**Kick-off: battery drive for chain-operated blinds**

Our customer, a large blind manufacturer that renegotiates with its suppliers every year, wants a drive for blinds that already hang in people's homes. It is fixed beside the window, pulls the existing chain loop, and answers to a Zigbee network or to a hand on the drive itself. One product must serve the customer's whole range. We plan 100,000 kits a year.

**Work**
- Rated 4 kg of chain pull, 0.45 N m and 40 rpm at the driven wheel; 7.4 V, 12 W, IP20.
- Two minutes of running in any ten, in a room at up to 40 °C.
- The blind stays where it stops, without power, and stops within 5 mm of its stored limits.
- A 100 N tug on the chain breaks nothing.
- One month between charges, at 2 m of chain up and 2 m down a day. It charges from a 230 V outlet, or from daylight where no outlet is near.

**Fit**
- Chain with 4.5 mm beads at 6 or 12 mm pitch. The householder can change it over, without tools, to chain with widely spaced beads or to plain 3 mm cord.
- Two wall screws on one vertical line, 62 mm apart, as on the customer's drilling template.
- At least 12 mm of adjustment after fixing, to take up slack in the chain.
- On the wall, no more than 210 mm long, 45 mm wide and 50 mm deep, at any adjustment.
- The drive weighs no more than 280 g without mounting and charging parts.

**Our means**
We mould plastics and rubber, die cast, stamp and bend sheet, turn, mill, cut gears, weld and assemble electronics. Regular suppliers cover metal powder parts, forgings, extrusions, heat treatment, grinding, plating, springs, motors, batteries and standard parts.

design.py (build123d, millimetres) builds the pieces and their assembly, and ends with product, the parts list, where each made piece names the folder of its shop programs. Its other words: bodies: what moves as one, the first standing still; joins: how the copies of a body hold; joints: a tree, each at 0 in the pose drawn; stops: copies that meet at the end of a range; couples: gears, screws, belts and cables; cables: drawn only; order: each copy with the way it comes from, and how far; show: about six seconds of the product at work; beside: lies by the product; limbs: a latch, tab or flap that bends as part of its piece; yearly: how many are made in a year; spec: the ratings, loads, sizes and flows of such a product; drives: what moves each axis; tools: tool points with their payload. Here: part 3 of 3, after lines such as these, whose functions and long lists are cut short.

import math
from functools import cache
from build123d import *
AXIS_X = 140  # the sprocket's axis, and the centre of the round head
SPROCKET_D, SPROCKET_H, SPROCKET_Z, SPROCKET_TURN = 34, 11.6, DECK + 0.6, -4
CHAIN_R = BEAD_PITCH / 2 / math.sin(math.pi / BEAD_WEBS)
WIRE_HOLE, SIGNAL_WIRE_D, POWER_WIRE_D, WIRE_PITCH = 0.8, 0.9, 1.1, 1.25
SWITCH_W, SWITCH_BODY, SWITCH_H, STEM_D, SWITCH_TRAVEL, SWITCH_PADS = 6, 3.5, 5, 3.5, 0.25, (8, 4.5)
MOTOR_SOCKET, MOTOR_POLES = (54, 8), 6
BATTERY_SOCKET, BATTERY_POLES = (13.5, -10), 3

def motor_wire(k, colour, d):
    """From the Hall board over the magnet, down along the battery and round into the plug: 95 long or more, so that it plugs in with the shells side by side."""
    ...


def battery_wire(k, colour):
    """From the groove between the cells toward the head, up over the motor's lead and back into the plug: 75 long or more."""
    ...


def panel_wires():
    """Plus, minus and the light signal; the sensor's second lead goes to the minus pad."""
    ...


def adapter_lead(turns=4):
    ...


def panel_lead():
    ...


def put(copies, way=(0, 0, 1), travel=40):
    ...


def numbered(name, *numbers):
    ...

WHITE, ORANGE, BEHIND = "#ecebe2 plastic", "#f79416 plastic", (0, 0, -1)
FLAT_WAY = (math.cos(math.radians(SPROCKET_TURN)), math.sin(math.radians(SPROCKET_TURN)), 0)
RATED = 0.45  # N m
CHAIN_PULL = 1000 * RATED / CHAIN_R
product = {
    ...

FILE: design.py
    # Steel worm on a bronze wheel, greased (friction 0.08): 0.42 x 0.9 for the spur stages = 0.38. Rated: 8.1 mN m x 147 x 0.38 at 6200 rpm and 1.2 A; peak: 9.9 mN m and 1.4 A.
    # The current is cut at 1.8 A. A lift takes under a minute; U1 allows two minutes of running in ten, and none while the thermistor over the motor is above 50 C.
    # With its lead angle of 3.6 degrees the worm locks the train down to a friction of 0.06.
    "drives": [{"joint": "sprocket", "by": ["Motor-1", "Motor shaft-1"], "rated": RATED, "peak": 0.55, "speed": 240}],
    "tools": [{"on": "Sprocket-1", "at": [AXIS_X, CHAIN_R, SPROCKET_Z + SPROCKET_H / 2], "payload_kg": round(CHAIN_PULL / 9.81, 1)}],
    # Rails: VBAT 7.4 V, 2 A from the battery through its socket BT1 and fuse F1; VIN 5 V, 0.5 A from adapter or panel through the charging socket J3
    # to the boost charger U2; 3.3 V, 0.1 A from the regulator U3 for the Zigbee module U1 and the sounder;
    # SENSE 3.3 V, 8 mA through the switch Q8 for the Hall latches and the light sensor, and off at rest.
    # Motor: bridge Q1 to Q4 (5 A, cut at 1.8 A in the shunt), J2 poles 1 and 2; both low sides short it to brake. Encoder: two Hall latches, J2 poles 3 to 6, to U1.
    # Cell thermistor: the middle pole of BT1, to U2. Motor thermistor: R24 on the board, fed from SENSE, to U1.
    # Light sensor: the ring of J3, to U1. Either button stops a running motor through U1 and the bridge.
    "cables": [
        *map(motor_wire, range(MOTOR_POLES), ("green", "yellow", "blue", "black", "white", "red"), 4 * [SIGNAL_WIRE_D] + 2 * [POWER_WIRE_D]),
        *map(battery_wire, range(BATTERY_POLES), ("black", "yellow", "red")),
        *panel_wires(), adapter_lead(), panel_lead(),
    ],
    "order": [
        {"group": "worm", "steps": [put("Worm-1"), put(["Bearing inner ring-1", "Bearing outer ring-1"], (-1, 0, 0)), put("Worm clip-1", (0, -1, 0))]},
        {"group": "motor", "steps": [put(["Motor-1", "Motor shaft-1"]), put("@worm", (1, 0, 0)), put("Hall board-1", (-1, 0, 0)), put("Encoder magnet-1", (-1, 0, 0))]},
        {"group": "wheel", "steps": [put("Pinion shaft-1"), put("Worm wheel-1")]},
        {"group": "output", "steps": [put("Output shaft-1"), put("Output gear-1", BEHIND), put("E-clip-1", [-v for v in FLAT_WAY])]},
        {"group": "idler", "steps": [put("Compound gear-1"), put("Idler bush-1", BEHIND), put("Idler bush-2")]},
        {"group": "lid", "steps": [put("Gearcase lid-1"), put(["Front bush-1", "Idler bush-4"], BEHIND)]},
        {"group": "gearbox", "steps": [
            put("Gearcase-1"), put(["Rear bush-1", "Idler bush-3"]), put("@motor"), put(numbered("Motor screw", 1, 2), (1, 0, 0), 60), put("Gear pin-1"),
            put("@idler"), put("@wheel"), put("@output"),
            # Before the lid closes, the worm, its bearing and all teeth get 1 g of lithium grease, NLGI 2, on a synthetic oil that spares plastics
            put("@lid"), put(numbered("Case screw", 1, 2, 3))]},
        {"group": "board", "steps": [
            put("Main board-1"), put(["Switch-1", "Switch stem-1"]), put(["Switch-2", "Switch stem-2"]),
            put(["Charging socket-1", "Motor socket-1", "Battery socket-1"], BEHIND), put("Insulator-1", BEHIND), put(numbered("Button", 1, 2))]},
        {"group": "front", "steps": [
            put("Front shell-1"), put("Light pipe-1", BEHIND), put(numbered("Damping pad", 1, 2), BEHIND), put("@board", BEHIND), put(numbered("Board screw", 1, 2, 3), BEHIND),
            # The plugs hang on the leads of motor and battery, and go in while the shells lie side by side, just before they close
            {"put": ["Motor plug-1"], "path": [[-8, 0, 0], [0, 0, -30]]}, {"put": ["Battery plug-1"], "path": [[8, 0, 0], [0, 0, -30]]}]},
        {"group": "panel", "steps": [
            put("Panel frame-1"), put("Solar laminate-1"), put(["Sensor holder-1", "Light sensor-1"]), put(numbered("Suction cup", 1, 2)), put("Lead grommet-1", BEHIND), put("Panel back-1", BEHIND)]},
        put("Rear shell-1"), put("Battery tape-1"), put("Battery-1"), put("@gearbox"), put(numbered("Case screw", 6, 7, 8), BEHIND), put("@front"),
        put(numbered("Case screw", 4, 5) + numbered("Head screw", 1, 2), BEHIND), put("Sprocket-1"),
        put(["Cover-1", "Bracket-1", "Cord sprocket-1", "Vee sprocket-1", "Coarse sprocket-1", "Stop bead-1"]), put("@panel"),
        put(["Adapter-1", "Adapter pin-1", "Adapter pin-2"]), put(["Plug grip-1", "Plug pin-1"]), put(["Plug grip-2", "Plug pin-2"]),
    ],
    "beside": ["Cover-1", "Bracket-1", "Cord sprocket-1", "Vee sprocket-1", "Coarse sprocket-1", "Stop bead-1",
               "Panel back-1", "Panel frame-1", "Solar laminate-1", "Sensor holder-1", "Lead grommet-1", "Adapter-1",
               *[copy for name in ("Suction cup", "Adapter pin", "Plug grip", "Plug pin") for copy in numbered(name, 1, 2)]],
    "show": [
        {"move": {"up button": SWITCH_TRAVEL}, "seconds": 0.3}, {"move": {"up button": 0}, "light": True, "seconds": 0.2},
        {"move": {"sprocket": 600}, "seconds": 2.5, "steady": True},
        {"move": {"down button": SWITCH_TRAVEL}, "seconds": 0.3}, {"move": {"down button": 0}, "seconds": 0.2},
        {"move": {"sprocket": 0}, "seconds": 2.5, "steady": True},
    ],
    "spec": {
        "grams": 245,
        "volts": 7.4, "watts": 12, "ip": 20,
        "loads": [{"joint": "sprocket", "newton_metres": RATED}, {"on": "Sprocket-1", "newtons": round(CHAIN_PULL + 10), "way": [1, 0, 0], "at": [AXIS_X - CHAIN_R, 0, SPROCKET_Z + SPROCKET_H / 2]}],
    },
}
